To: Design. Subject: hair transplant cart, kick-off

Hair clinics harvest and place grafts by hand for hours, bent over the patient. They want a floor cart that stands beside the couch, shows the scalp enlarged on a screen, and drives and sucks two hand-held punches. The grafts must wait chilled and wet. We expect to sell 40 a year.

What it has to do:
- Hold a stock 23 inch monitor (3.3 kg, VESA 100 mount) at least 0.85 m from the cart's centre at every height, over 400 mm of height.
- Hold a camera head of 0.5 kg up to 0.7 m from the cart's centre. The picture must not shift when somebody moves the monitor.
- Turn each punch at 2,500 rpm with 0.1 Nm, and 0.3 Nm for starting and braking. The punch bore is 0.9 mm, the suction 0.5 bar.
- Carry 20 N on an instrument tray.
- Stop both punches and the suction from one button, with the picture left on.

Where it lives:
- It is rolled between rooms through doorways 750 mm wide and 2,100 mm high, and weighs no more than 150 kg.
- It meets IEC 60601-1. In particular it must not tip under a push of 150 N at 1.5 m height, whatever the position of screen and camera.
- It runs on 230 V and draws at most 450 W.
- It is wiped down with disinfectant daily. Whatever touches tissue is either single-use or can be autoclaved.

Money: parts for one cart should cost us no more than 15,000 euro, and all tooling together no more than 5,000 euro. Clinics have no technician, so wear and adjustment must be within reach of our service engineer with hand tools.

How it is built, and by whom, is open.

The designer's answer:

**What tips the cart**

The hardest lines in the brief pull against each other: a screen far out to one side, a 750 mm doorway, and 150 N at 1.5 m. I start there. The base is four-lobed, 870 mm long and 691 mm wide, which leaves about 30 mm a side in the doorway. The castors go as far out in the lobes as they can still swivel, 285 mm from the centre line. With 18 mm of trail turned inward, the tipping line is at 267 mm.

With two 10 mm ballast plates under the mast, a piece-by-piece estimate of the mass is 130 kg, so the weight holds 130 × 9.81 × 0.267 = 340 Nm. Screen and arms square to the side take about 112 Nm of that. The rest, 228 Nm, stands 152 N at 1.5 m. That is almost no margin, though it already counts a 10 mm steel deck and the 5.2 kg isolating transformer on it. So I hang five plates there, which bring the cart to 145 kg and 179 N.

Should the arms be powered? Screen and camera need nine joints between them. Each would want a motor, reducer, brake and encoder, for positions that change a few times in a session. That would eat the 15,000 euro and add mass aloft. I make every joint hand-set and held by friction. I also leave the column at one height, since a lifting column would have to raise the whole cabinet to move a 3.3 kg screen.

**A camera that stays while the screen moves**

One boom carries both. A 40 × 3 mm steel tube reaches 668 mm from the mast to an elbow, and a lift arm of 530 mm carries the screen beyond it. The camera arm hangs from the inner tube, 608 mm out, so it doesn't follow elbow or lift. A second mast for the camera would separate them fully, but it would crowd the couch.

This works only if the elbow gives way before the swing at the mast. The elbow drags with about 4 Nm. A hand at the tip, 602 mm away with the arm level, folds it with 4 / 0.602 = 6.6 N, and that puts 6.6 × 1.27 = 8.4 Nm on the swing. So the swing needs clearly more. Three phenolic pads press on the 34.6 mm spindle with 950 N each: 3 × 950 × 0.3 × 0.0173 = 15 Nm. Two 6007 bearings, 100 mm apart, take the 112 Nm as about 1.1 kN each, and the pads add up to 1.6 kN: 2.7 kN, far below their static rating of 10 kN. The boom tube sees 112 Nm / 3.0 cm³ = 37 MPa.

The lift has to bear about 32 Nm. A counterweight on a 200 mm tail would need 16 kg, hung outside the wheels, and would cost about 38 Nm of stability. A gas spring does it for under 300 g. It acts on a lever of 28 mm with the arm level: 1,300 × 0.028 = 36 Nm, bled down to suit. At 50° up the lever shrinks to 17 mm while the load falls to 21 Nm, so the spring is off by an estimated 4 Nm at the ends. Friction washers, pins and seal hold about 8 Nm. A tie under the arm makes a parallelogram, so the screen keeps its angle.

Tilt has 5 Nm of friction against roughly 2.3 Nm from the monitor's weight. In the camera arm, 0.5 kg at 259 mm loads the bend with 1.3 Nm and the wrist with 0.4 Nm; the forearm's own weight adds 0.6 Nm at most. Both are lap joints with an acetal disc under 2,000 N: 2,000 × 0.2 × 0.0078 = 3.1 Nm. The ball joint holds 0.8 Nm against less than 0.4. Swing, elbow, lift and every joint after them, except the ball, end on pins or lugs, so cables can't be wound up there.

**Punches, grafts and mains in one cabinet**

At the punch, 0.1 Nm at 2,500 rpm is 26 W, or 33 W before a gearbox of 80% efficiency. A bought 50 W dental micromotor at 40,000 rpm with a 16:1 contra-angle fits, and the contra-angle comes off for the autoclave. There are two, each with its own suction path. Grafts run from the punch through a silicone hose and a dip tube into a mesh basket, which stands in saline in a 75 ml jar on a thermoelectric cooler. Pinch valve, trap and pump follow. The patient's hoses lie in an open notch and pass no valve, so they are simply lifted out and discarded.

Mains enters at the rear, under a screwed guard, and goes down to the transformer and back up to a medical 24 V supply. The touch panel, where speed and vacuum are set, is a bought computer with a mains cord of its own. The stop button drops a relay that feeds only motor drivers, pumps and valves, so computer and monitor keep running. The boom's cables are tied along its outside, with loose bows at elbow and tip as slack; inside the tubes they would have to pass solid pivot pins.

**Forty a year decides the processes**

The tooling limit rules out injection moulds, above all for a base cover 870 mm long. That cover is ABS drawn over one raised tool, which asks for a skirt with 3° of draft and rounded edges. Hood, tray and holders are sintered from PA12, and the console and the electrical guards are printed in ASA and ABS, all without tools. The panels of cabinet and column are laser-cut sheet of 1.5 to 3 mm, bent to an inside radius equal to the thickness. Clinch nuts give the thin sheet its threads. Most joint pieces are turned or milled. One knuckle serves elbow and tip, so I make 80 of one piece and blank the lock thread that the tip doesn't use.

**Building and servicing it**

Deck, castors, ballast, transformer and spine go first, then base cover and column. In the cabinet the pumps go low, jars on the first shelf and electronics on the second, before the skins close round them. The lift is built on the bench: the spring is pinned at its free length with the arm raised past its stop, then about 70 N at the tip brings the arm down for the stop pins. On the cart the boom goes on first, then the lift, monitor and camera arm, and the cables last.

For service, the far column cover unscrews to reach the transformer. The drag of swing, elbow and monitor swivel is set with screws from outside, and that of tilt, bend and wrist with lock nuts. The lift's washers and the camera arm's swivel can't be adjusted: their screws tighten on the shafts' ends, so worn pieces are replaced.

**Check against the brief**

The swing brake and the other changes called for below are not in the model yet, and they hold up the release.

- Monitor reach: met. With the arm at 50°, its worst position, the swivel is 974 mm ahead of the cart's centre, and a screen that faces the cart tilts about an axis 136 mm further out.
- Monitor height: met, 498 mm of travel. Holding at both ends is to be tested.
- Camera reach: met, 781 mm ahead with the forearm level. Its 0.5 kg: met at bend, wrist and ball.
- Picture stays still: missed in some positions. With the elbow near straight, 15 Nm stand against 8.4 Nm with the arm level and 10.5 Nm at 50°, which depends on friction and is to be tested. With the elbow folded square, a push of 15 / 0.668 = 22 N along the outer arm turns the boom, and the camera with it. The swing needs a brake without play, locked by hand while the camera is in use. Its torque has to be worked out, and the screen then moves only by its outer joints. No brake stops mast and boom from springing as the screen's weight moves. Folding the elbow square twists the boom by 32 × 0.608 / (80 GPa × 12 cm⁴) = 2 mrad, or 0.9 mm at the lens 0.45 m below: missed too. A much stiffer mast and boom, or a mast of its own for the camera, has to be worked out.
- Punch speed: met, 40,000 / 16 = 2,500 rpm. Running torque: met, with 33 of the motor's 50 W. Peak torque, suction, cooling, and whether saline still covers the grafts under suction: to be tested.
- Tray: to be tested. Its neck sees only 0.8 MPa, but the bracket needs a load test.
- Stop button: met by the circuit, which cuts drives and suction and leaves the picture on. How fast the punches run down without power, and the implanters lose the traps' vacuum, is to be tested. Welded relay contacts would defeat the button, so a second relay in series has to be added.
- Doorway: met, 691 mm wide with the boom locked straight ahead, and about 1.96 m high with the arm lowered, where a hose arch is the highest point.
- Mass: to be weighed. The estimate is 145 kg with all five ballast plates, only 5 kg under the limit. My first budget was 115 kg.
- Tipping: to be tested, and the weakest point. With two ballast plates the cart would weigh 130 kg, and the margin would be 2 N. At 115 kg the cart would tip at about 126 N and need more ballast. At 130 kg, roughly 200 N pressed down on the outstretched screen would also tip it. So three more plates, 15 kg of steel, hang low in the base and bring the cart to 145 kg: 145 × 9.81 × 0.267 − 112 = 268 Nm, which stand 179 N at 1.5 m and 268 / 1.14 = 235 N on the middle of the screen, 1.14 m outside the tipping line. A leaning adult can press harder, so a label under the picture warns against leaning on the screen. A label doesn't prevent it, so the hazard stays open: an arm that gives way past its lower stop before the cart tips must be worked out. A boom 81 mm shorter, which is all that the camera's reach allows, would bring only about 260 N.
- Power: to be tested in steady running, missed when both punches start. Loads are 14 A × 24 V, plus 35 W for the touch panel, or 371 W before losses. Both punches starting at once, at 5 A instead of 2 A each, make it 20 A and 515 W: missed, and beyond the supply's 16 A. The controller must stagger the starts and pause the coolers.
- Other clauses of IEC 60601-1, such as earth and leakage: to be tested.
- Hygiene: met for the parts that touch tissue. Punches, needles, baskets and patient hoses are single-use; jars, lids, contra-angles, implanters, depth guards and quivers are autoclaved. Daily disinfectant on acrylic doors and sintered PA12: to be tested.
- Service with hand tools: met for the drag of swing, elbow, monitor swivel, tilt, bend and wrist. Changing the lift's washers, where the gas spring is under load, is to be tested. Before an axle is drawn, the arm must rest on its lower stop, the spring be bled empty, and arm and screen be propped, as the stop holds them only while the axles are in; a new spring then goes in as on the bench.
- Cost: not costed, neither parts nor tooling; both need quotes. Hand-set joints, bought drives, a shared knuckle and only one forming tool serve it.

Two trade-offs remain. The joints have no encoders, so no position can be recalled. And a suction channel either cuts or places, never both at once.

design.py (build123d, millimetres) builds the pieces and their assembly, and ends with product, the parts list, where each made piece names the folder of its shop programs. Its other words: bodies: what moves as one, the first standing still; joins: how the copies of a body hold; joints: a tree, each at 0 in the pose drawn; stops: copies that meet at the end of a range; loops: pins that close a linkage; couples: gears, screws, belts and cables; rolls: how it runs on the floor; springs: their two ends; cables: drawn only; order: each copy with the way it comes from, and how far; show: about six seconds of the product at work; along: threaded on before the wire is fixed; yearly: how many are made in a year; spec: the ratings, loads, sizes and flows of such a product; drives: what moves each axis; tools: tool points with their payload; unit: two parts of one bought reducer or screw. Part 1 of 6:

FILE: design.py
"""Hair transplant robotic system: a floor cart with a hand-set boom, a hanging monitor, a camera arm and two suction punches."""

import functools
from math import acos, atan2, cos, degrees, hypot, radians, sin, sqrt, tan

from build123d import *


UP, DOWN, FORE, AFT, NEAR, FAR = (0, 0, 1), (0, 0, -1), (1, 0, 0), (-1, 0, 0), (0, -1, 0), (0, 1, 0)
ON_FLOOR, HANGING = (Align.CENTER, Align.CENTER, Align.MIN), (Align.CENTER, Align.CENTER, Align.MAX)
PITCH = {3: 0.5, 4: 0.7, 5: 0.8, 6: 1, 6.35: 1.27, 8: 1.25, 10: 1.5, 12: 1.75, 16: 1.5}
CLEAR = {3: 3.4, 4: 4.5, 5: 5.5, 6: 6.6, 8: 9, 10: 11, 12: 12.5}
THIN, SHEET, STOUT, PLATE = 1.5, 2, 3, 10  # the four sheet thicknesses
SLOT_PLAY = 0.2  # a side, round each stop pin
LEAD_IN, DOWEL_FIT = 0.6, 0.02  # at the mouths of seats, and how tight a dowel sits in its hole
WASHER_T, WIDE_T = {4: 0.8, 6: 1.6, 8: 1.6}, 1.25
DISCS = {8: (4.2, 0.4, 0.6), 10: (5.2, 0.5, 0.75), 12.5: (6.2, 0.7, 1), 16: (8.2, 0.9, 1.25), 25: (12.2, 0.7, 1.6)}  # DIN 2093: bore, thickness, free height
CLINCH = {3: 4.2, 4: 5.4, 5: 6.4}  # the holes for self-clinching nuts, which give thin sheet its threads


def at(point, axis=UP):
    """A place whose z points along axis: out of the face that a screw bears on."""
    return Plane(origin=point, z_dir=axis).location


def grid(x, y, dx, dy, z, axis=UP):
    """The corners of a rectangle about x, y; a side of 0 leaves two of them."""
    return [at((x + i, y + j, z), axis) for i in sorted({-dx / 2, dx / 2}) for j in sorted({-dy / 2, dy / 2})]


def on(frame, places):
    return [frame * place for place in places]


def sunk(places, depth):
    """The same places, further along their screws."""
    return [place * Pos(0, 0, -depth) for place in places]


def flipped(places):
    return [place * Rot(180, 0, 0) for place in places]


def each(units, places):
    return [unit * place for unit in units for place in places]


def behind(places, grip):
    """Where the nuts of these screws sit."""
    return flipped(sunk(places, grip))


def polar(radius, angle):
    return radius * cos(radians(angle)), radius * sin(radians(angle))


# Base
BASE_CORNERS = ((180, 255), (384, 357), (446, 258), (325, 145))  # a quarter of the four-lobed outline
BASE_CORNER_R, BASE_EDGE_R, SKIRT_Z, DOME_Z, DOME_R, BASE_WALL = 38, 8, 15, 202, 2000, 3.15
SKIRT_DRAFT, SKIRT_LEAN, BEVEL = 3, 8, 19
NOTCH_X, NOTCH_H = 20, 26
CASTER_X, CASTER_Y, CASTER_H, CASTER_HEAD, CASTER_STUD, WHEEL_D, WHEEL_W, TRAIL = 364, 285, 100, 16, 15, 60, 24, 18
DECK_Z, DECK_INSET = CASTER_H + PLATE, 24
BALLAST, BALLAST_LAYERS = (220, 300), 5
BRAKE_X, BRAKE_PITCH, BRAKE_PLATE, PEDAL_W, PEDAL_Z, PEDAL_TURN = -262, 60, 4, 60, 55, 10  # one pedal at the rear locks all four castors
pedal_pivot = Pos(8, 0, 38)
brake_clips = [Pos(x, side * 190, CASTER_H) * Rot(0, 0, 90 + 90 * side) * Rot(180, 0, 0) for side in (-1, 1) for x in (-130, 130)]
BLOCK_X, BLOCK_Y, BLOCK_D = 215, 180, 32
OPENING_R = 6.5
TRANSFORMER_X, TRANSFORMER_D, TRANSFORMER_H = 110, 136, 62
casters = [Pos(i * CASTER_X, j * CASTER_Y, 0) for i in (-1, 1) for j in (-1, 1)]
cover_blocks = [Pos(0, 0, DECK_Z) * Rot(0, 0, degrees(atan2(j * BLOCK_Y, i * BLOCK_X))) * Pos(hypot(BLOCK_X, BLOCK_Y), 0, 0) for i in (-1, 1) for j in (-1, 1)]
brake_screws = grid(BRAKE_X, 0, BRAKE_PITCH, BRAKE_PITCH, CASTER_H - BRAKE_PLATE, DOWN)
base_earths = [Pos(x, y, DECK_Z) * Rot(0, 0, turn) for x, y, turn in ((15, 75, -90), (-228, -62, 90), (-228, 62, -90))]
cover_screws = grid(0, 0, 2 * BLOCK_X, 2 * BLOCK_Y, CASTER_H, DOWN)

# Column
COLUMN_X, COLUMN_L, COLUMN_W, COLUMN_Z, CAB_Z = -30, 520, 216, 250, 606
COLLAR_L, COLLAR_W, COLLAR_H, COLLAR_FOOT_X = COLUMN_L - 8, COLUMN_W - 8, 165, 228
MAST_X, MAST_WAY = -107, 62  # shelves and hood leave the welded mast room to lean
FLANGE, FLANGE_PITCH, SPINE, SPINE_WALL = 200, 160, 100, 3
SPINE_Z = DECK_Z + PLATE
SPINE_TOP = CAB_Z - SHEET - PLATE
SPINE_L = SPINE_TOP - SPINE_Z
RISER_X, WAY_D, SMALL_WAY_D = -245, 30, 20  # where the mains cables leave the cabinet, and the holes for grommets
GLAND_D, GLAND_L, GLAND_Y, MAINS_D = 16, 25, 36, 7  # a gland grips each mains lead at the floor and at its guard
floor_glands = grid(RISER_X, 0, 0, 2 * GLAND_Y, STOUT)
spine_clips = [Plane(origin=(32, side * SPINE / 2, 80), x_dir=(-side, 0, 0), z_dir=(0, side, 0)).location for side in (-1, 1)]
column_halves = [Pos(COLUMN_X, 0, 0) * Rot(0, 0, turn) for turn in (0, 180)]
collar_screws = grid(0, 14 - COLLAR_W / 2, 2 * COLLAR_FOOT_X, 0, THIN)
column_screws = [at((x, -COLUMN_W / 2, CAB_Z - 17), NEAR) for x in (-235, 235)]
end_screw = at((COLUMN_L / 2, 0, 493), FORE)
TAB_W, TAB_L = 60, 122  # the cap's tabs take the end screws
SEAM_Z, SEAM_LAP, SEAM_EDGE = (280, 573), 20, 13  # the near cover laps inside the far one at both upright seams
seam_screws = [at((x, y, z), out) for x, y, out in ((-COLUMN_L / 2, SEAM_EDGE - COLUMN_W / 2, AFT), (COLUMN_L / 2 - SEAM_EDGE, COLUMN_W / 2, FAR))
    for z in (SEAM_Z[0] + 20, SEAM_Z[1] - 50)]
COLLAR_LAP, COLLAR_GAP, STANDOFF_D = 26, (COLUMN_W - COLLAR_W) / 2 - THIN, 7.1
collar_seam = at((COLLAR_L / 2, 85, 85), FORE)
hem_screw = at((0, -COLUMN_W / 2, COLUMN_Z + 12), NEAR)  # ties the middle of each cover's lower edge to the collar
lap_earth = Plane(origin=(2 * THIN - COLUMN_L / 2, SEAM_EDGE - COLUMN_W / 2, 400), x_dir=DOWN, z_dir=FORE).location  # the near cover's stud
service_earth = Plane(origin=(60, THIN - COLUMN_W / 2, 330), x_dir=DOWN, z_dir=FAR).location
base_bolts = grid(MAST_X, 0, FLANGE_PITCH, FLANGE_PITCH, SPINE_Z)

# Cabinet: heights are from its underside
CAB = Pos(0, 0, CAB_Z)
CAB_W, REAR_X, REAR_H, FRONT_X, LEAN, SLOPE, CORNER = 250, -490, 379, 278, 16.5, 23.5, 35
SIDE_Y, KINK_H, PEAK_X, FRONT_L, LIP = CAB_W / 2, 612, 367, 460, 22
FRONT = Plane(origin=(FRONT_X, 0, 0), x_dir=FAR, z_dir=(cos(radians(LEAN)), 0, -sin(radians(LEAN))))  # across, up, out
ROOF = Plane(origin=(REAR_X, 0, REAR_H), x_dir=(cos(radians(SLOPE)), 0, sin(radians(SLOPE))), z_dir=(-sin(radians(SLOPE)), 0, cos(radians(SLOPE))))
REAR = Plane(origin=(REAR_X, 0, 0), x_dir=NEAR, z_dir=AFT)


def front_x(h, out=0):
    """Where the leaning front lies at a height, or a plane that stands out from it."""
    return FRONT_X + h * tan(radians(LEAN)) + out / cos(radians(LEAN))


def roof_h(x, out=0):
    return REAR_H + (x - REAR_X) * tan(radians(SLOPE)) + out / cos(radians(SLOPE))


def roof_u(x):
    """The way along the roof to x."""
    return (x - REAR_X) / cos(radians(SLOPE))


def both_sides(spots, y):
    return [at((x, side * y, h), (0, side, 0)) for side in (-1, 1) for x, h in spots]


ROOF_L = roof_u(PEAK_X)
SILL_H, JAMB_OUT, JAMB_W, JAMB_T, JAMB_PITCH = 44, -46, 14, 5, 260
AIR_X, AIR_SLOTS, AIR_PITCH, AIR_SLOT = -362, 7, 10, (180, 6)  # the air inlet, in the floor's overhang
STRUT_W, STRUT_FROM, STRUT_TO = 116, 40, 660
PILLAR_D, PILLAR_L, PILLAR_THREAD, PILLAR_STUD, RELIEF_D, RELIEF_W = 16, 175, 18, 14, 4.6, 2
tommy_hole = at((0, -PILLAR_D / 2, PILLAR_L / 2), NEAR)
PILLARS = [(x, side * y) for x, y in ((-445, 98), (240, 88)) for side in (-1, 1)]
SHELF_FROM, SHELF_TO, SHELF_W = -460, 254, 236
LOW_H = STOUT + PILLAR_L + SHEET
HIGH_H = LOW_H + PILLAR_L + SHEET
SHELF_WAYS = (-160, 165)
HOSE_D, HOSE_NOTCH = 7, (46, 25)  # the patient's hoses are laid in a notch that passes the far door's front edge
hose_notch = Pos(front_x(215, -51.5), SIDE_Y, 215) * Rot(0, LEAN, 0) * Rot(-90, 0, 0)
spare_hole = FRONT.location * Pos(30, 343, 0)
jamb_spots = [(front_x(h, JAMB_OUT), h) for h in (266, 266 + JAMB_PITCH * cos(radians(LEAN)))]
mast_bolts = grid(MAST_X, 0, FLANGE_PITCH, FLANGE_PITCH, STOUT + PLATE)
side_screws = both_sides([(x, 30) for x in (-472, -110, 229)], SIDE_Y)
jamb_screws = both_sides(jamb_spots, SIDE_Y)
front_screws = [FRONT.location * Pos(y, s, 0) for s in (166, 322) for y in (-36, 36)]
roof_screws = [ROOF.location * Pos(u, side * (SIDE_Y - 14), THIN) for u in (30, 440, 880) for side in (-1, 1)]
rear_screws = [REAR.location * Pos(side * (SIDE_Y - 14), h, THIN) for h in (60, 200, 340) for side in (-1, 1)]
pillar_screws = [at((x, y, 0), DOWN) for x, y in PILLARS]

# Doors
DOOR_T, DOOR_Y, DOOR_REAR, DOOR_LOW, DOOR_OUT, DOOR_DROP, DOOR_LAP, DOOR_OPEN = 5, SIDE_Y, -470, 40, -56, -16, 14, 90
DOOR_FACE = DOOR_Y + DOOR_T
DOOR_CORNERS = [(DOOR_REAR, DOOR_LOW, 22), (front_x(DOOR_LOW, DOOR_OUT), DOOR_LOW, 22), (front_x(KINK_H, DOOR_OUT), KINK_H, 160),
    (PEAK_X, roof_h(PEAK_X, DOOR_DROP), 48), (DOOR_REAR, roof_h(DOOR_REAR, DOOR_DROP), 22)]
STRIP_FROM, STRIP_TO, STRIP_LOW, STRIP_H = -412, 182, 35, 37
STRIP_X, STRIP_PITCH, STRIP_SCREW_H = (-320, 91), 25, 50  # a pair of screws over each catch
HINGE_U, HINGE_L, HINGE_LEAF, HINGE_PITCH, KNUCKLE_D = (200, 715), 100, 3, 70, 14
HINGE_Y, HINGE_OUT = DOOR_FACE + HINGE_LEAF, THIN + HINGE_LEAF + 1
CATCH_H, CATCH_X = 25, (-295, 112)
hinges = [ROOF.location * Pos(u, side * HINGE_Y, HINGE_OUT) * Rot(0, 0, 90 + 90 * side) for side in (-1, 1) for u in HINGE_U]
leaf_screws = [at((x, HINGE_Y - SIDE_Y + 14, -1)) for x in (-HINGE_PITCH / 2, HINGE_PITCH / 2)]
flap_screws = [at((x, 0, -46), NEAR) for x in (-HINGE_PITCH / 2, HINGE_PITCH / 2)]
hinge_screws = [hinge * screw for hinge in hinges for screw in leaf_screws]
door_screws = [hinge * screw for hinge in hinges for screw in flap_screws]
BOW_T, BOW_W, BOW_BAR, BOW_BACK, BOW_Y = 5, 36, 15, 62, SIDE_Y - 14  # bows under the roof take the hinges' torque
bows = [ROOF.location * Pos(u, 0, -SHEET) for u in HINGE_U]
bow_screws = each(bows, grid(-BOW_BACK, 0, 0, 2 * BOW_Y, SHEET))
strip_screws = both_sides([(x + side * STRIP_PITCH / 2, STRIP_SCREW_H) for x in STRIP_X for side in (-1, 1)], DOOR_FACE + THIN)
catches = [Pos(x, side * SIDE_Y, CATCH_H) * Rot(0, 0, 90 + 90 * side) * Rot(90, 0, 0) for side in (-1, 1) for x in CATCH_X]

# Console, dock and tray
CONSOLE_WALL, CONSOLE_OUT, CONSOLE_BEVEL, CONSOLE_BLEND, CONSOLE_Y = 3, 8, 30, 40, SIDE_Y + 3.5
CONSOLE_LOW, CONSOLE_KINK, BROW, CREST, NAPE = 414, 650, (428, 762), (385, 790), (345, 773)
CONSOLE_EDGE = [(366, 400), (376, 442), (411, KINK_H), (372, 751)]  # where its sides end on the cabinet
CONSOLE_SIDE = [(front_x(CONSOLE_LOW, CONSOLE_OUT), CONSOLE_LOW), (front_x(CONSOLE_KINK, CONSOLE_OUT), CONSOLE_KINK, CONSOLE_BLEND), (*BROW, CONSOLE_BLEND), CREST,
    NAPE, (NAPE[0], CONSOLE_LOW)]
BROW_TILT = degrees(atan2(CREST[1] - BROW[1], BROW[0] - CREST[0]))
CHEEK_TILT = degrees(atan2(BROW[1] - CONSOLE_KINK, CONSOLE_SIDE[1][0] - BROW[0]))
top_screw = Pos(CREST[0], 0, CREST[1]) * Rot(0, BROW_TILT, 0) * Pos(22, 0, 0)
stop_button = Pos(BROW[0], 58, BROW[1]) * Rot(0, CHEEK_TILT, 0) * Pos(50, 0, 0)
on_bevel = lambda side, s: FRONT.location * Pos(side * (CONSOLE_Y - CONSOLE_BEVEL / 2), s, CONSOLE_OUT - CONSOLE_BEVEL / 2) * Rot(0, side * 45, 0)
pegs, ports = ([on_bevel(side, s) * Rot(0, 0, turn) for side in (-1, 1)] for s, turn in ((597, 0), (555, -90)))
PORT_L, COUPLING, COUPLING_LATCH, INSERT_BARB = 10, (7.2, 12), (3, 2), (16, 0, 8)  # one series of quick couplings serves ports and jars
lead_way = on_bevel(1, 505)  # for the handpieces' leads
PEG_L, PEG_PAD, PEG_STUD = 52, 9, 22
DOCK_Y, DOCK_W, DOCK_PLATE, DOCK_FROM, DOCK_TO = -35, 44, 7, 467, 665
DOCK_SIDE = [(575, 11), (594, 76), (609, 98), (628, 162), (598, 188), (589, 236), (492, 178), (473, 12)]  # up the front, and out from it
DOCK_HOLLOW = [(491, 55), (503, 171), (494, 189), (577, 236), (569, 209), (564, 44)]
dock_screws = [FRONT.location * Pos(DOCK_Y, s, CONSOLE_OUT + DOCK_PLATE) for s in (602, 650)]
dock_dimples = [at((DOCK_Y + side * DOCK_W / 2, *spot), (side, 0, 0)) for side in (-1, 1) for spot in ((573, 213), (518, 180))]
CLEAT_S, CLEAT_Y = 556, DOCK_Y - DOCK_W / 2 - 4
console_screws = [FRONT.location * Pos(36, 476, CONSOLE_OUT)]
dock_heel = FRONT.location * Pos(DOCK_Y, 480, CONSOLE_OUT)
TRAY_S, TRAY_OUT, TRAY_HUB, TRAY_ROOT, TRAY_W, TRAY_EAR, TRAY_PLATE = 278, 36, 27, 36, 68, 8, 8
TRAY_FROM, TRAY_TO, TRAY_PLATE_W = 182, 312, 76
TRAY_SIDE = [(0, 27), (48, 27), (125, 52), (200, 65), (278, 68), (288, 56), (140, 24), (24, -12)]  # about its hub
TRAY_FIN, FIN_W = [(100, 38), (178, 88, 8), (206, 50)], 16
TRAY_RIB_AT, TRAY_RIB_PITCH, TRAY_RIB_R = (248, 66.5), 12, 3
tray_hub = Pos(FRONT.from_local_coords((0, TRAY_S, TRAY_OUT)))
tray_screws = [FRONT.location * Pos(y, s, TRAY_PLATE) for s, half in ((197, 19), (228, 19), (302, 9)) for y in (-half, half)]
tray_bolt = tray_hub * at((0, -TRAY_ROOT / 2 - TRAY_EAR, 0), NEAR)
POD_X, POD_D, POD_W, POD_H = 247, 30, 90, 86
pod_way = at((POD_X, 0, STOUT))
pod_screws = grid(POD_X, 0, 0, POD_W - 16, STOUT)
HOOD_W, HOOD_BEVEL, HOOD_WALL, HOOD_FOOT, HOOD_BACK, HOOD_NOSE, HOOD_WAY_X = 150, 18, 2, -325, (-232, 622), (-14, 640), -52
HOOD_RISE = (HOOD_NOSE[1] - HOOD_BACK[1]) / (HOOD_NOSE[0] - HOOD_BACK[0])
hood_way = at((HOOD_WAY_X, 0, HOOD_NOSE[1] + (HOOD_WAY_X - HOOD_NOSE[0]) * HOOD_RISE), (-HOOD_RISE, 0, 1))
hood_screws = [ROOF.location * at((roof_u(x), side * 58, 0), DOWN) for x in (-285, -50) for side in (-1, 1)]
LIGHT_L, LIGHT_U, LIGHT_Y = 450, 457, 88
lights = [ROOF.location * Pos(LIGHT_U, side * LIGHT_Y, 0) for side in (-1, 1)]
light_holes = [at((x, 0, 0)) for x in (20 - LIGHT_L / 2, 0, LIGHT_L / 2 - 20)]

# Inside the cabinet
MOUNT_H, PUMP_FOOT = 15, 3
pumps = [Pos(-362, y, STOUT + MOUNT_H) for y in (-50, 50)]
PUMP_BARB = (45, 0, 106)
pump_holes = grid(0, 0, 100, 60, PUMP_FOOT)
pump_nuts = [pump * hole for pump in pumps for hole in pump_holes]
pedals = [Pos(105, y, STOUT) for y in (-56, 56)]
floor_earths = [Pos(x, y, STOUT) * Rot(0, 0, turn) for x, y, turn in ((-440, 50, -90), (-465, 50, 90), (-440, -50, 90), (-465, -50, 90))]
panel_earth = REAR.location * Pos(-62, 50, 0) * Rot(180, 0, 180)
earth_studs = behind(floor_earths, STOUT) + behind([panel_earth], THIN)
TOOTH_T, EARTH_NUT_H, LUG_T, LUG_L = 0.6, 4.7, 0.8, 18
traps, valves, coolers = ([Pos(x, side * y, LOW_H) for side in (-1, 1)] for x, y in ((-250, 58), (-20, 68), (90, 58)))
TRAP_D, UNIT_FOOT, COOLER_H, COOLER_FAN = 50, 3, 30, 60
trap_holes, valve_holes, cooler_holes = (grid(0, 0, *pitch, UNIT_FOOT) for pitch in ((0, 76), (50, 0), (86, 0)))
unit_screws = [unit * hole for units, holes in ((traps, trap_holes), (valves, valve_holes), (coolers, cooler_holes)) for unit in units for hole in holes]
CUP_D, CUP_H, CUP_FLOOR, JAR_D, JAR_H, JAR_WALL, LID_H, LID_PLUG = 58, 44, 8, 46, 66, 2.5, 8, 11
CUP_SINK, JAR_FLOOR, LID_D, SEAL_ROOT, SEAL_CORD, SEAL_W, SEAL_Z, BARB_THREAD, BARB_L = 9.2, 3, 60, 36.6, 2.5, 3.2, -6, 14, 15
cups = [cooler * Pos(0, 0, COOLER_H) for cooler in coolers]
cup_holes = grid(0, 0, 24, 0, CUP_FLOOR)
jars = [cup * Pos(0, 0, CUP_FLOOR) for cup in cups]
lids = [jar * Pos(0, 0, JAR_H) for jar in jars]
lid_holes = [at((x, 0, LID_H)) for x in (0, -13.5)]  # a barb lets the grafts in, and a coupling the air out
STRAINER_D, STRAINER_SEAT, DIP_D, DIP_L = 22, (20, 6), 7, 20  # a dip tube leads into a mesh basket that stands in saline
STRAINER_WELL = (STRAINER_D + 0.4, 4)  # in the jar's floor, under a funnel of 45 degrees
QUIVER_D, QUIVER_RIM = 12, 2
quivers = [Pos(212, y, LOW_H) for y in (-45, 45)]
pens = sunk(quivers, -QUIVER_RIM)
PEN_D, PEN_H, PEN_BORE, PEN_DEPTH, PEN_NOSE, PEN_WAY, PEN_STROKE, PEN_BARB = 16, 26, 5, 35, -25, (2, 15), 6, (5, 5.7)
LUER_D, LUER_L, LUER_TAPER, LUER_FIT = 4, 9, 0.06, 0.05  # ISO 80369-7; the needle's hub is pushed on until it is so tight
pen_port = at((PEN_D / 2 - 1, 0, 8), FORE)
PEN_VENT, pen_vent = 3, at((-PEN_D / 2, 0, pen_port.position.Z), AFT)  # open, it leaves 2 mN on a graft; a finger on it gives the full 39 mN
PEN_SPRING = {"wire": 0.5, "outer": 6.6, "active_coils": 6, "free_length": 19, "fitted_length": 14}
PUNCH_DEPTH = 4  # the length of a graft
NEEDLE_D, NEEDLE_BEVEL, NEEDLE_HUB_D, NEEDLE_HUB, NEEDLE_TIP = 1.27, 18, 6.4, PEN_NOSE - 7, PEN_NOSE - 20  # ISO 7864, 18 G x 13, short bevel
SKIN_Z, DEPTH_GUARD_D, DEPTH_GUARD_WAY, DEPTH_GUARD_SEAT = NEEDLE_TIP + PUNCH_DEPTH, 9, 1.4, (NEEDLE_HUB_D - 0.05, 12)
PLUNGER_END, PLUNGER_WAIST, STYLET_SEAT = 0.5, 2.2, (0.9, 3.5)
STYLET = (0.8, PLUNGER_END + STYLET_SEAT[1] - PEN_STROKE - SKIN_Z)  # at rest it leaves 6.5 of closed bore for the graft, and it stops level with the skin
FILTER_D, FILTER_L, FILTER_TAIL = 22, 50, 24  # each implanter's hose ends in a filter and an insert; the near one lies unplugged on the floor
hose_inserts = [Plane(origin=(8, 82, STOUT + 5), x_dir=NEAR, z_dir=FORE).location, ports[1] * Pos(0, 0, PORT_L) * Rot(0, 0, 40)]
line_filters = [at((16, -20, STOUT + FILTER_D / 2), FAR), hose_inserts[1] * Pos(INSERT_BARB) * at((FILTER_TAIL + FILTER_L, 0, 0), AFT)]
SUPPLY = (215, 115, 50)
supply = Pos(-292, 0, HIGH_H)
supply_holes = grid(0, 0, 150, 50, 0, DOWN)
GUARD_WALL, GUARD_FOOT = 2.5, 3  # screwed covers keep hands and drips from the mains terminals and from the board
TERMINAL_X, TERMINAL_H = supply.position.X + SUPPLY[0] / 2 - 8, HIGH_H + 22
TERMINALS = {"earth": (20, 3), "minus": (-28, 3.5), "plus": (-38, 3.5)}  # y, and the lead's diameter
TERMINAL_ROOM, terminal_guard = (30, SUPPLY[1] + 1, SUPPLY[2] + 8), Pos(TERMINAL_X - 6, 0, HIGH_H)
terminal_gland = at((2, 38, TERMINAL_ROOM[2] + GUARD_WALL))
COVER_ROOM, COVER_GATES, GATE = (196, 132, 60), (-48, 0, 48), (11, 56)
INLET_ROOM = (48, 28, 67)
inlet_gland, inlet_earth = (at((x, 0, -INLET_ROOM[2] - GUARD_WALL), DOWN) for x in (8, -10))
guard_feet = lambda room: grid(0, 0, 0, room[1] + 2 * GUARD_WALL + 14, GUARD_FOOT)
BOARD, BOARD_T, STANDOFF_H = (170, 120), 1.6, 10
board = Pos(40, 0, HIGH_H - SHEET + STANDOFF_H)
board_holes = grid(0, 0, BOARD[0] - 10, BOARD[1] - 10, BOARD_T) + grid(-4, 0, 0, BOARD[1] - 10, BOARD_T)
board_cover = Pos(board.position.X, 0, HIGH_H)
guard_screws = on(terminal_guard, guard_feet(TERMINAL_ROOM)) + on(board_cover, guard_feet(COVER_ROOM))
SOCKETS = {"supply": (-74, 0), "feed": (-75, 15), "computer": (-66, -28), "panel": (-75, 31), "stop": (-18, 16), "receiver": (72, -18), "fan": (-64, 48),
    "speaker": (-52, 48), "light": (-38, 48), "cooler": (-20, 48), "pump": (10, 48), "valve": (26, 48),
    "driver": (54, 48)}  # the second row: one at +y and one at -y
SENSOR, SENSOR_H = (40, 21), 9  # one at +y and one at -y, with its port upward
drivers = [Pos(190, y, HIGH_H) for y in (-54, 54)]
driver_holes = grid(0, 0, 70, 0, UNIT_FOOT)
driver_screws = each(drivers, driver_holes)
CLIP_REACH, LEAD_D = 11, 5
lead_clips = [Pos(244, side * 43, HIGH_H) * Rot(0, 0, 90 - 90 * side) for side in (-1, 1)]  # grip the handpieces' leads
fans, speakers = ([REAR.location * Pos(x, h, 0) for x in (-48, 48)] for h in (262, 122))
inlet = REAR.location * Pos(0, 50, THIN)
fan_holes, speaker_holes, inlet_holes = grid(0, 0, 71.5, 71.5, 0), grid(0, 0, 64, 0, 0), grid(0, 0, 0, 40, 3)
inlet_guard = inlet * Pos(0, 0, -THIN)
inlet_bosses = grid(0, 0, 66, 0, 0)
inlet_guard_screws = on(inlet, inlet_bosses)

# Mast and what it carries
MAST_D, MAST_WALL, MAST_Z, MAST_TOP = 50, 3, CAB_Z + STOUT + PLATE, 1418
MAST = Pos(MAST_X, 0, 0)
CLAMP_Z, CLAMP_T, CLAMP_FACE, POST_X, POST_D, POST_WALL, POST_TOP = (1298, 1346), 16, 55, 100, 25, 2, 1535
clamps = [MAST * Pos(0, 0, z) for z in CLAMP_Z]
CLAMP_EAR, CLAMP_SLIT, POST_BORE = 46, 2, POST_D + 0.4
CLAMP_BORE, DOG_HOLE, GRUB_OUT = MAST_D + 0.2, 4.2, 7  # the dog points of the post's screws enter holes in it
clamp_pinch = at((-36, 11, CLAMP_T / 2), FAR)
clamp_grub = at((POST_X + POST_D / 2 + GRUB_OUT, 0, CLAMP_T / 2), FORE)
clamp_holes = [at((x, -CLAMP_FACE, CLAMP_T / 2), NEAR) for x in (-16, 16)]
BOX_L, BOX_W, BOX_H, BOX_BEVEL = 240, 90, 256, 33
BOX = Pos(-170, -CLAMP_FACE, 1278)  # its rear bottom corner on the mast's side
box_mounts = sunk([BOX.inverse() * clamp * hole for clamp in clamps for hole in clamp_holes], -SHEET)
box_screws = [at((x, -BOX_W, z), NEAR) for x, z in ((103, BOX_H - 13), (48, 13), (166, 13))] + [at((x, -13, z), way) for x, way in ((0, AFT), (BOX_L, FORE))
    for z in (28, BOX_H - 28)]
COMPUTER = (120, 56, 160)
computer = Pos(160, -SHEET, 140)
computer_holes = [at((x, 0, z), FAR) for x in (-37.5, 37.5) for z in (-37.5, 37.5)]  # VESA 75
ISOLATOR, isolator = (30, 24, 66), Pos(60, -SHEET, 150)
isolator_holes = [at((0, 0, z), FAR) for z in (-18, 18)]
box_unit_screws = sunk(on(computer, computer_holes) + on(isolator, isolator_holes), -SHEET)
BOX_WAYS = [(70, -46, 0), (150, -46, BOX_H), (112, -46, BOX_H)]
box_fan = Pos(computer.position.X, -46, SHEET) * Rot(180, 0, 0)  # blows up the computer's fins
box_fan_holes = grid(0, 0, 50, 50, 0)
box_fan_screws = sunk(on(box_fan, box_fan_holes), -SHEET)
PANEL_TURN, BRACE_Z, BRACE_T, BRACE_L, BRACE_W, BRACE_THREAD = 25, 1390, 22, 230, 26, 12
BRACE = MAST * Pos(POST_X, 0, BRACE_Z) * Rot(0, 0, PANEL_TURN)
LEDGE = BRACE * Pos(0, 0, BRACE_T + STOUT)
LEDGE_CORNERS = [(98, -71), (194, -71), (250, -5), (305, 50), (305, 104), (80, 104), (80, 0)]
PANEL = (304, 60, 258)
panel = Pos(188, 50, 0)
PANEL_SOCKET = (92, -4, 134)
panel_holes = grid(0, PANEL[1] / 2, 180, 28, 0, DOWN)
brace_grubs = [at((0, side * (POST_D / 2 + GRUB_OUT), BRACE_T / 2), (0, side, 0)) for side in (-1, 1)]
POST = MAST * Pos(POST_X, 0, CLAMP_Z[0])
post_grubs = each(clamps, [clamp_grub]) + on(BRACE, brace_grubs)
post_holes = on(POST.inverse(), sunk(post_grubs, GRUB_OUT))
brace_screws = grid(160, 0, 100, 0, BRACE_T + STOUT)
BIN = (80, 54, 158)
cable_bin = Pos(146, -41, 0)
bin_holes = grid(0, -8, 50, 0, 0, DOWN)
transmitter = panel * Pos(-2, -42, 196) * Rot(0, 28, 0)

# B1, boom swing: a spindle in two 6007 bearings
SWING, SWING_RANGE = 9.5, 90
HEAD_D, HEAD_T, HEAD_SPIGOT, HOUSING_H = 84, 12, 52, 128
SPIGOT_PLAY = 0.4  # in the bore of a drawn tube
BEARING_BORE, BEARING_D, BEARING_W, BEARING_PITCH = 35, 62, 14, 100
SHAFT_FIT, HOUSING_FIT = 0.01, 0.01  # k5 and K7
HOUSING_Z = MAST_TOP + HEAD_T
HOUSING_TOP = HOUSING_Z + HOUSING_H
SPINDLE_Z = HOUSING_TOP - BEARING_PITCH - BEARING_W
SPINDLE_COLLAR, SPINDLE_TAIL, SPINDLE_WAIST = 22, 13, 34.6
CLIP_ROOT, CLIP_GROOVE = 33, 1.6  # DIN 471, 35 x 1.5
# A stack of disc springs: diameter, packs in a row, discs in a pack, fitted height. A pad: diameter, thickness, the shaft that it is hollowed to.
SWING_SPRING, SWING_PAD, WAIST_RAMP = (10, 6, 3, 9.4), (10, 5, SPINDLE_WAIST), 2
SWING_PADS, SWING_PAD_Z, SWING_PAD_PITCH = 3, 58, 18
HOUSING_BORE, HOUSING_THREAD, HEAD_THREAD = 38, 11, 13
SWING_PIN, SWING_PIN_R, SWING_SEAT, SWING_SLOT = (8, 30), 11, 22, 7.5  # takes a hand's 100 N at the boom's tip
swing_stop = at((SWING_PIN_R, 0, -SPINDLE_TAIL), DOWN)
head_screws = [at((x * MAST_D / 2, y * MAST_D / 2, z), (x, y, 0)) for x, y, _ in (AFT, FAR)
    for z in (-40, -16)]  # at right angles, so that they seat the spigot
housing_screws = [at((*polar(36.5, turn), 0), DOWN) for turn in (45, 135, 225, 315)]
swing_pads = [Plane(origin=(0, SPINDLE_WAIST / 2, SWING_PAD_Z + n * SWING_PAD_PITCH), x_dir=UP, z_dir=FAR).location for n in range(SWING_PADS)]
swing_drags = sunk(swing_pads, (SPINDLE_WAIST - HEAD_D) / 2)
SWING_THREAD = 15
PARK_PIN, PARK_THREAD, PARK_STROKE, PARK_HOLE, PARK_H = 8, 22, 8, (8.2, 7), 45  # a plunger locks the boom straight ahead for transport
park_seat = at((-HEAD_D / 2, 0, PARK_H), AFT)
park_hole = at((-SPINDLE_WAIST / 2, 0, HOUSING_Z + PARK_H - SPINDLE_Z), AFT)

# The arch of the second handpiece is parked in an open cradle behind the boom's sweep. For work the knob is eased and the sleeve is pulled out
# sideways, which frees 2 m of lead and hose from the cabinet's front. Only the knob is in sight
HOLDER_TURN, HOLDER_Z, HOLDER_OUT, HOLDER_TOP, HOLDER_FOOT, SLEEVE_D = 120, 84, 148, 85, 8, 14
KNOB_TURN, HOLDER_MOUTH = 200, SLEEVE_D - 1
on_housing = Rot(0, 0, HOLDER_TURN) * Pos(0, 0, HOLDER_Z)
HOUSING = MAST * Pos(0, 0, HOUSING_Z)
HOLDER = HOUSING * on_housing
holder_screws = [at((HEAD_D / 2 + HOLDER_FOOT, 0, z), FORE) for z in (-20, 20)]
knob_seat = Pos(HOLDER_OUT, 0, HOLDER_TOP - 8) * Rot(0, 0, KNOB_TURN) * at((18, 0, 0), FORE)

# Inner boom
BOOM = MAST * Rot(0, 0, SWING)
TUBE_D, TUBE_WALL, BOOM_Z, BOOM_L, STUB_L = 40, 3, 1740, 668, 23
TUBE_BORE = TUBE_D - 2 * TUBE_WALL
SPIGOT_D = TUBE_BORE - SPIGOT_PLAY
RISER_Z = HOUSING_TOP + SPINDLE_COLLAR
beam_vent = at((TUBE_D / 2, 0, 80), FORE)  # vents the weldment

# B2 and B4, the swivels: one knuckle and one pin serve both
ELBOW_RANGE, SWIVEL_RANGE = 135, 150
HUB_D, HUB_H, PIN_D, PIN_COLLAR = 44, 61, 20, 16
BUSH_D, BUSH_L, BUSH_FLANGE, WELL_D, WELL_Z = 24, 13, 2, 32, 45
PIN_L = WELL_Z + 2 * BUSH_FLANGE + 0.3
TONGUE_W, FORK_W, NOSE_R, PIVOT_X, PIVOT_Z, TIE_DROP, AXLE_D, AXLE_FLATS = 24, 10.4, 9, 36, 64, 28, 8, 13
PIN_HOLES = (0, 2 * (SWIVEL_RANGE - ELBOW_RANGE))  # the second stop pin narrows the elbow's range
SWIVEL_PIN, STOP_R, STOP_SEAT, SWIVEL_SLOT = (6, 20), 17.3, 13, 5.5
PIN_THREAD, KEY_PIN, KEY_R, KEY_SEAT = 17, (3, 8), 7, 5.5
key_seat = at((KEY_R, 0, PIN_COLLAR + PIN_L))  # keeps the keeper from turning its screw loose
stop_seats = [at((*polar(STOP_R, turn), PIN_COLLAR)) for turn in PIN_HOLES]
pivot_hole, tie_hole = (at((PIVOT_X, -TONGUE_W / 2, PIVOT_Z - drop), NEAR) for drop in (0, TIE_DROP))
bush_seats = [at((0, 0, 0), DOWN), at((0, 0, WELL_Z))]
knuckle_pad = Plane(origin=(-PIN_D / 2, 0, WELL_Z - BUSH_L - 4.5), x_dir=UP, z_dir=AFT).location
DRAG_SPRING, DRAG_PAD, DRAG_THREAD = (8, 4, 2, 3.4), (8.3, 3, PIN_D), 7.5  # 420 N; with the bushes they give the elbow 4 Nm of drag
knuckle_drag = knuckle_pad * Pos(0, 0, (HUB_D - PIN_D) / 2)
# For transport a plunger on the knuckle's far side locks the elbow, straight or folded
LOCK_PIN, LOCK_THREAD, LOCK_STROKE, LOCK_HOLE, LOCK_Z, LOCK_TURN = 6, (10, (HUB_D - BUSH_D) / 2), 7, (6.2, 5.5), 19, 115
ELBOW_PIN_TURN = 180 - PIN_HOLES[1] / 2
lock_seat = Rot(0, 0, LOCK_TURN) * at((HUB_D / 2, 0, LOCK_Z), FORE)
lock_holes = [Rot(0, 0, LOCK_TURN + turn - ELBOW_PIN_TURN) * at((PIN_D / 2, 0, PIN_COLLAR + BUSH_FLANGE + LOCK_Z), FORE) for turn in (0, -ELBOW_RANGE)]
ELBOW = BOOM * Pos(BOOM_L, 0, BOOM_Z + STUB_L + PIN_COLLAR + BUSH_FLANGE)

# B3, lift: arm and tie make a parallelogram with a gas spring in it
LIFT, LIFT_LOW, LIFT_HIGH, ARM_L = 23.5, -10, 50, 530
ARM_W, ARM_TOP, ARM_DEPTH, ARM_R, ARM_END, TIE_W, TIE_LOW = 34, 11, 26, 6, 14, 28, 9
LIFT_PIN, LIFT_STOP_R, LIFT_STOP_AT, CHEEK_R = (5, 36), 12.5, 240, 18  # a pin in each knuckle runs in arc slots of the arm
lift_stop = at((PIVOT_X + polar(LIFT_STOP_R, LIFT_STOP_AT)[0], -TONGUE_W / 2, PIVOT_Z + polar(LIFT_STOP_R, LIFT_STOP_AT)[1]), NEAR)
STRUT_PIN, GAS_D, GAS_L, ROD_D = (260, -4), 22, 165, 10  # bled from 1300 N until it bears the 32 Nm of arm and monitor
GAS_OUT, GAS_STROKE, BLEED_BACK = 284, 32, 11  # its free length fits at 58 degrees of lift, before the stop pins go in
# Disc springs press each pivot's friction washers with 960 N: 5 Nm, and 3 Nm more from pins and seal, against the 4 Nm by which the gas spring
# is off at the ends of the lift. Each axle runs right through the arm, and its screw is tightened on its end
AXLE_SPRING, AXLE_SHIM, AXLE_THREAD = (16, 6, 1, 6), 1, 10
AXLE_L, STRUT_AXLE_L = ARM_W + AXLE_SHIM + AXLE_SPRING[3], ARM_W + AXLE_SHIM + 0.2
TIE_PIN_L = 29.5  # the tie's cheeks run greased on its full diameter
ARM = ELBOW * Pos(PIVOT_X, 0, PIVOT_Z) * Rot(0, -LIFT, 0)
TIE = ELBOW * Pos(PIVOT_X, 0, PIVOT_Z - TIE_DROP) * Rot(0, -LIFT, 0)
TIP = ELBOW * Pos(2 * PIVOT_X + polar(ARM_L, LIFT)[0], 0, polar(ARM_L, LIFT)[1]) * Rot(0, 0, 180)
axles = [Pos(u, 0, w) for u, w in ((0, 0), (ARM_L, 0), STRUT_PIN)]


def gas_span(lift):
    """From the tie's root pin to the gas spring's pin in the arm: along the arm, and across it."""
    return STRUT_PIN[0] + TIE_DROP * sin(radians(lift)), STRUT_PIN[1] + TIE_DROP * cos(radians(lift))


GAS_SET = hypot(*gas_span(LIFT))
GAS_ROD = TIE * Rot(0, -degrees(atan2(*reversed(gas_span(LIFT)))), 0)
GAS_TUBE = GAS_ROD * Pos(GAS_SET, 0, 0)

# Drop tube and B5, monitor tilt
SWIVEL, TILT, TILT_RANGE = -5.5, 29, 60
DROP = TIP * Pos(0, 0, -BUSH_FLANGE - PIN_COLLAR) * Rot(0, 0, 180 + SWIVEL)
DROP_TOP, DROP_OUT, DROP_FALL, DROP_END, DROP_R = 43, 200, 162, 86, 60
TILT_BLOCK = DROP * Pos(DROP_OUT, 0, -DROP_TOP - DROP_FALL - DROP_END)
TILT_W, TILT_REACH, TILT_NOSE, TILT_STOP_R, TILT_WASHER, TILT_OFF, EAR_ROOT, VESA = 40, 64, 18, 12.5, 1.5, 26, 26, 100
TILT_Y = TILT_W / 2 + TILT_WASHER + STOUT
tilt_pivot = Pos(-TILT_REACH, 0, -TILT_NOSE)
TILT_SPRING = (16, 2, 2, 3.8)  # 1900 N give 5 Nm
SPIGOT_H, SPIGOT_THREAD, TILT_PIN, TILT_SEAT = 28, 14.5, (5, 20), 15.5
tilt_stop = tilt_pivot * at((TILT_STOP_R, TILT_W / 2, 0), FAR)
tilt_screws = [at((0, side * TUBE_D / 2, 16), (0, side, 0)) for side in (-1, 1)]
SCREEN = TILT_BLOCK * tilt_pivot * Rot(0, -TILT, 0)
MONITOR_W, MONITOR_H, MONITOR_RIM, MONITOR_BULGE, MONITOR_DROP = 526, 332, 22, 32, 22
LABEL = (140, 20, 0.5)  # on the bezel under the picture, it warns against leaning on the screen
label_seat = Plane(origin=(-TILT_OFF - MONITOR_BULGE - MONITOR_RIM, 0, 16 - MONITOR_DROP - MONITOR_H / 2), x_dir=NEAR, z_dir=AFT).location
vesa_holes = [at((-TILT_OFF, y, z), FORE) for y in (-VESA / 2, VESA / 2) for z in (-VESA / 2, VESA / 2)]  # VESA 100

# Camera arm: A1 swivel, A2 bend, A3 wrist, A4 ball
SADDLE = BOOM * Pos(608, 0, BOOM_Z)
SADDLE_L, SADDLE_W, SADDLE_GAP, SADDLE_DROP, SADDLE_BOSS, SADDLE_WELL = 32, 62, 1, 55, 44, 32
STAR_JOURNAL, STAR_BUSH, STAR_WELL, STAR_THREAD, STAR_SHIM, STAR_SPRING = 12, 14, 28, 12, 1, (25, 1, 1, 1.2)  # 480 N give 1 Nm
STAR_GAP = STAR_SHIM + STAR_SPRING[3]
SLIM_TURN, SLIM_RANGE, SLIM_STOP_R, BEND_RANGE, BALL_RANGE = 32.5, 170, 18, 90, 35
star_seats = [at((0, 0, -SADDLE_DROP), DOWN), at((0, 0, -SADDLE_WELL))]
saddle_screws = grid(0, 0, 0, 51, 12)
STAR = SADDLE * Pos(0, 0, -SADDLE_DROP - 1) * Rot(0, 0, SLIM_TURN)
STAR_D, STAR_T, STAR_NECK, SLIM_ROD, SOCKET = 54, 14, 28, 10, 18
LINK_W, LINK_L, DISC_D, DISC_T, DISC_STOP_R = 17, 36, 22, 1, 7.3
SLIM_DROP, BEND_OFFSET, POST_H, FOREARM_L, WRIST_L = 298, 21, 40, 177, 38
BEND = STAR * Pos(BEND_OFFSET, 0, -SLIM_DROP)
WRIST = BEND * Pos(FOREARM_L, 0, 0) * Rot(0, 0, 180)
UPPER_ROD_L = SLIM_DROP - STAR_NECK - POST_H + 2 * SOCKET
FORE_ROD_L = FOREARM_L - 2 * (LINK_L - SOCKET)
BALL_D, BALL_DROP, BALL_NECK, BALL_STEM = 12, 15, 4.5, 13
BALL = WRIST * Rot(0, 0, 180) * Pos(WRIST_L, 0, -1 - BALL_DROP)
HANGER = BALL * Pos(0, 0, -BALL_STEM)
HANGER_BACK, HANGER_X, HANGER_H, CAMERA_X = 26, 14, 36, 44
CAMERA = HANGER * Pos(CAMERA_X, 0, -HANGER_H)
ROD_FIT = SLIM_ROD - 0.03
STAR_PIN, STAR_SEAT, WRIST_PIN, ROD_PIN = (4, 16), 11, (4, 12), (4, 16)
LAP_BORE, LAP_SLOT, LUG_H, SADDLE_T, SADDLE_SLOT, CAP_T = 6.1, 4, 17, 24, 4.5, 12
LAP_SPRING, LAP_BEARING = (12.5, 2, 3, 4.35), (6.05, 19, 4)  # 2000 N give 3 Nm; the link turns on a thrust bearing, and leaves bolt and nut still
lap_hole, lap_stop = at((0, DISC_T / 2, 0), NEAR), at((-DISC_STOP_R, DISC_T / 2, 0), NEAR)
post_socket, link_socket, ball_hole = at((-BEND_OFFSET, 0, POST_H)), at((LINK_L, 0, 0), FORE), at((-WRIST_L, 0, 7))
star_stop = at((SLIM_STOP_R, 0, 0))
star_pin = at((-ROD_PIN[1] / 2 - 1, 0, SOCKET / 2 - STAR_NECK), AFT)
post_pin = at((-BEND_OFFSET - ROD_PIN[1] / 2 - 1, 0, POST_H - SOCKET / 2), AFT)
link_pin = at((LINK_L - SOCKET / 2, 0, -ROD_PIN[1] / 2 - 1), DOWN)
PIN_WAY = ROD_PIN[1] + 2


def rod_holes(length):
    return [at((-SLIM_ROD / 2, 0, z), AFT) for z in (SOCKET / 2, length - SOCKET / 2)]


# Cable ties: z runs along the tube, and x points to the cables
TIE_REACH, HOLDER_REACH, TIE_EYE = 31, 13, 22
DROP_SLANT = DROP * Pos(0, 0, -DROP_TOP) * Rot(0, 90 + degrees(atan2(DROP_FALL, DROP_OUT)), 0)
boom_ties = ([BOOM * Pos(0, 0, 1660) * Rot(0, 0, -35)] + [BOOM * Pos(x, 0, BOOM_Z) * Rot(0, 90, 0) * Rot(0, 0, -120) for x in (195, 450, 560)]
    + [DROP_SLANT * Pos(0, 0, run) * Rot(0, 0, -110) for run in (100, 180)])
cable_holders = [ARM * Pos(u, -ARM_W / 2, -8) * Rot(90, 0, 0) for u in (80, 355)]
audio_jack = DROP * Pos(272, -28, -560)
plugs = [Pos(400, y, 0) for y in (-96, -26)]

# Handpieces: x runs from the cable's end to the head
MOTOR_D, MOTOR_L, NECK_L, HEAD_ANGLE, HEAD_L, CHUCK_D, CLIP_H, GEARING = 20, 70, 88, 17, 32, 4, 15, 16
# The dog coupling of ISO 3964: as the contra-angle is pushed on by hand, the rotor's flat tang slides into the socket of its input shaft
NOSE_END, ROTOR_SHAFT = MOTOR_L + 22, 3
TANG_L, TANG_T, TANG_PLAY, TANG_END_PLAY, TANG_LEAD = 6, 1.4, 0.05, 0.6, 0.3
PUNCH_BORE, PUNCH_D, PUNCH_L, PUNCH_SHANK, PUNCH_WAY = 0.9, 1.2, 26, 12, (2.5, 19.2)
docked = Pos(536, DOCK_Y, 546) * Rot(0, HEAD_ANGLE, 0)
handpieces = [CAB * docked, BOX * Pos(-CLIP_H, 12 - BOX_W, 236) * Rot(0, 90, 0) * Rot(180, 0, 0)]
punch_head = Pos(MOTOR_L + NECK_L, 0, 0) * Rot(0, -HEAD_ANGLE, 0) * Rot(0, 90, 0)
SPIGOT = (MOTOR_L + NECK_L - 8, 0, 9.5)
clip_seats = [Pos(x, 0, -CLIP_H) for x in (18, 52)]

# The clinch nuts of each sheet, by thread, in the frame of the column, the cabinet or the box
CLINCHED = {
    "Column cover": (column_halves[0], THIN, {4: behind(seam_screws, 2 * THIN)}),
    "Column cap": (CAB, SHEET, {4: behind(on(CAB.inverse(), each(column_halves, [*column_screws, end_screw])), THIN + SHEET)}),
    "Floor": (CAB, STOUT, {4: behind(side_screws, SHEET + STOUT) + behind(pump_nuts, PUMP_FOOT + MOUNT_H + STOUT), 5: behind(catches, SHEET + STOUT)}),
    "Lower shelf": (CAB, SHEET, {4: behind(unit_screws, UNIT_FOOT + SHEET)}),
    "Upper shelf": (CAB, SHEET, {4: behind(driver_screws, UNIT_FOOT + SHEET) + behind(lead_clips, SHEET) + behind(guard_screws, GUARD_FOOT + SHEET)}),
    "Left side": (CAB, SHEET, {4: behind(roof_screws[::2] + rear_screws[1::2], THIN + SHEET)}),
    "Right side": (CAB, SHEET, {4: behind(roof_screws[1::2] + rear_screws[::2], THIN + SHEET)}),
    "Front strut": (CAB, STOUT, {4: behind(front_screws + sunk(console_screws, CONSOLE_OUT), SHEET + STOUT),
            5: behind(sunk(tray_screws, TRAY_PLATE) + sunk(dock_screws, DOCK_PLATE + CONSOLE_OUT), SHEET + STOUT)}),
    "Rear panel": (CAB, THIN, {3: behind(on(inlet, inlet_holes), 3 + THIN)}),
    "Box chassis": (BOX, SHEET, {4: behind(box_screws, 2 * SHEET)}),
    "Box cover": (BOX, SHEET, {3: behind(on(BOX.inverse() * handpieces[1], clip_seats), SHEET)}),
}


# ---------------------------------------------------------------- features
def bore(places, d, depth):
    """Holes from each place along its screw's way."""
    with Locations(*places):
        Cylinder(d / 2, depth, align=HANGING, mode=Mode.SUBTRACT)


def drilled(places, d, depth):
    """Holes that end in the point of a carbide drill."""
    bore(places, d, depth)
    with Locations(*sunk(places, depth)):
        Cone(0, d / 2, d / 2 * tan(radians(20)), align=HANGING, mode=Mode.SUBTRACT)


def tap(places, d, depth):
    """Blind threads, with three pitches of core hole under them."""
    bore(places, d, depth)
    bore(places, round(d - PITCH[d] + 0.01, 1), depth + 3 * PITCH[d])


def clinch_holes(sheet, own=Location()):
    _, t, nuts = CLINCHED[sheet]
    for d, places in nuts.items():
        bore(on(own, places), CLINCH[d], t)


def lead_in(places, d):
    """Chamfers the mouths of bores."""
    with Locations(*places):
        Cone(d / 2 - LEAD_IN, d / 2 + LEAD_IN, 2 * LEAD_IN, align=HANGING, mode=Mode.SUBTRACT)


def mouths(x, height):
    """Both ends of an upright bore through a plate."""
    return [at((x, 0, 0), DOWN), at((x, 0, height))]


def boss(places, d, height):
    with Locations(*places):
        Cylinder(d / 2, height, align=HANGING)


def block(x, y, z, mode=Mode.ADD):
    """A box between two values on each axis."""
    with Locations((sum(x) / 2, sum(y) / 2, sum(z) / 2)):
        Box(abs(x[1] - x[0]), abs(y[1] - y[0]), abs(z[1] - z[0]), mode=mode)


def outline(corners):
    """A face through corners (x, y) or (x, y, radius), whichever way round they run."""
    turn = sum(a[0] * b[1] - b[0] * a[1] for a, b in zip(corners, [*corners[1:], corners[0]]))
    face = Face(Wire.make_polygon([corner[:2] for corner in corners[:: 1 if turn > 0 else -1]]))
    for x, y, radius in (corner for corner in corners if len(corner) == 3):
        face = face.fillet_2d(radius, [face.vertices().sort_by_distance((x, y, 0))[0]])
    return face


def turned(corners, mode=Mode.ADD):
    """Revolves corners (radius, z) about z."""
    revolve(Plane.XZ * outline(corners), Axis.Z, mode=mode)


def stop_slot(plane, radius, pin, middle, sweep, depth):
    """The arc slot in which a stop pin turns through sweep degrees."""
    arc = sweep - 2 * degrees(SLOT_PLAY / radius)
    with BuildSketch(plane) as slot:
        SlotArc(Edge.make_circle(radius, start_angle=middle - arc / 2, end_angle=middle + arc / 2), pin + 2 * SLOT_PLAY)
    extrude(slot.sketch, amount=depth, dir=plane.z_dir, mode=Mode.SUBTRACT)


def fold(a, b, inward, t, angle=90, radius=None):
    """Bends the sheet at the edge a-b of its outer face toward inward, and gives the plane in which it runs on: x along the bend, y away from it."""
    a, b, radius = Vector(a), Vector(b), radius or t
    edge = Plane(origin=a, x_dir=b - a, z_dir=inward)
    hinge = Axis(a + edge.z_dir * (t + radius if angle > 0 else -radius), edge.x_dir if angle > 0 else -edge.x_dir)
    revolve(Face(Wire.make_polygon([a, b, b + edge.z_dir * t, a + edge.z_dir * t])), hinge, abs(angle))
    turn = Axis((0, 0, 0), hinge.direction)
    return Plane(origin=hinge.position + (a - hinge.position).rotate(turn, abs(angle)), x_dir=edge.x_dir, z_dir=edge.z_dir.rotate(turn, abs(angle)))


def leaf(plane, corners, t):
    """A flat stretch of sheet on a plane."""
    extrude(plane * outline(corners), amount=t, dir=plane.z_dir)


def flange(a, b, inward, t, reach, angle=90):
    """A bend and the straight flange after it, with rounded corners."""
    plane, length = fold(a, b, inward, t, angle), (Vector(b) - Vector(a)).length
    leaf(plane, [(0, 0), (length, 0), (length, reach, 3), (0, reach, 3)], t)
    return plane


def return_flange(a, b, inward, t, reach, lip):
    """A flange whose bend starts lip short of the sheet's edge, between two reliefs."""
    edge, length = Plane(origin=a, x_dir=Vector(b) - Vector(a), z_dir=inward), (Vector(b) - Vector(a)).length
    with BuildSketch(edge) as notch:
        Rectangle(length, lip, align=(Align.MIN, Align.MIN))
        with Locations((-t / 2, lip / 2), (length + t / 2, lip / 2)):
            SlotCenterToCenter(lip + t, t, rotation=90)
    extrude(notch.sketch, amount=t, dir=edge.z_dir, mode=Mode.SUBTRACT)
    flange(a, b, inward, t, reach)


def hexagon(flats, height):
    with BuildSketch() as plan:
        RegularPolygon(flats / 2, 6, major_radius=False)
    extrude(plan.sketch, amount=height)


def ring(inside, outside, height):
    with BuildPart() as part:
        Cylinder(outside / 2, height, align=ON_FLOOR)
        Hole(inside / 2)
    return part.part


def point(place, *local):
    """A point of a place, in the product's frame."""
    return list((place * Pos(*(local or (0, 0, 0)))).position)


def way(place, *local):
    """A direction of a place, in the product's frame; its z if none is given."""
    return [round(b - a, 6) for a, b in zip(point(place), point(place, *(local or UP)))]


# ---------------------------------------------------------------- base and column
def lobed():
    half = [(x, -y) for x, y in BASE_CORNERS] + list(reversed(BASE_CORNERS))
    return outline([(side * x, side * y, BASE_CORNER_R) for side in (1, -1) for x, y in half])


def dome(spot, drop=0):
    return DOME_Z - DOME_R + sqrt(DOME_R**2 - spot.X**2 - spot.Y**2) - drop


def base_rim(inset, height, draft=0, wall=0, sink=0):
    """The lobed outline at the height that a function gives, drawn in by inset and by the draft up to there; wall and sink move it to the inside."""
    edges = []
    for edge in lobed().outer_wire().order_edges():
        spots = []
        for u in (0, 0.5, 1):
            inward = Vector(UP).cross(edge % u)
            z = height(edge @ u + inward * inset)
            spots.append(edge @ u + inward * (inset + wall + (z - SKIRT_Z) * tan(radians(draft))) + (0, 0, z - sink))
        edges.append(Edge.make_spline(spots) if edge.geom_type == GeomType.LINE else Edge.make_three_point_arc(*spots))
    return Wire(edges)


@functools.cache
def base_form(inset):
    """The base cover's outside, or with an inset the room in it: skirt, bevel and domed top."""
    top, sink = SKIRT_LEAN + BEVEL, 0.4 * inset
    rims = [base_rim(0, lambda p: SKIRT_Z, 0, inset), base_rim(0, lambda p: dome(p, BEVEL - 2), SKIRT_DRAFT, inset, sink),
        base_rim(top, lambda p: dome(p, -2), 0, inset, sink), base_rim(top, lambda p: DOME_Z + 10, 0, inset)]
    with BuildPart() as form:
        add(Solid.make_loft(rims, ruled=True))
        with Locations((0, 0, DOME_Z - DOME_R)):
            Sphere(DOME_R - inset, rotation=(90, 0, 90), mode=Mode.INTERSECT)
        skirt = [face for face in form.faces() if face.bounding_box().min.Z < SKIRT_Z + 1 < face.bounding_box().max.Z]
        fillet([face.edges().sort_by(Axis.Z)[-1] for face in skirt] + form.faces().filter_by(GeomType.SPHERE).edges(), BASE_EDGE_R - inset)
    return form.part
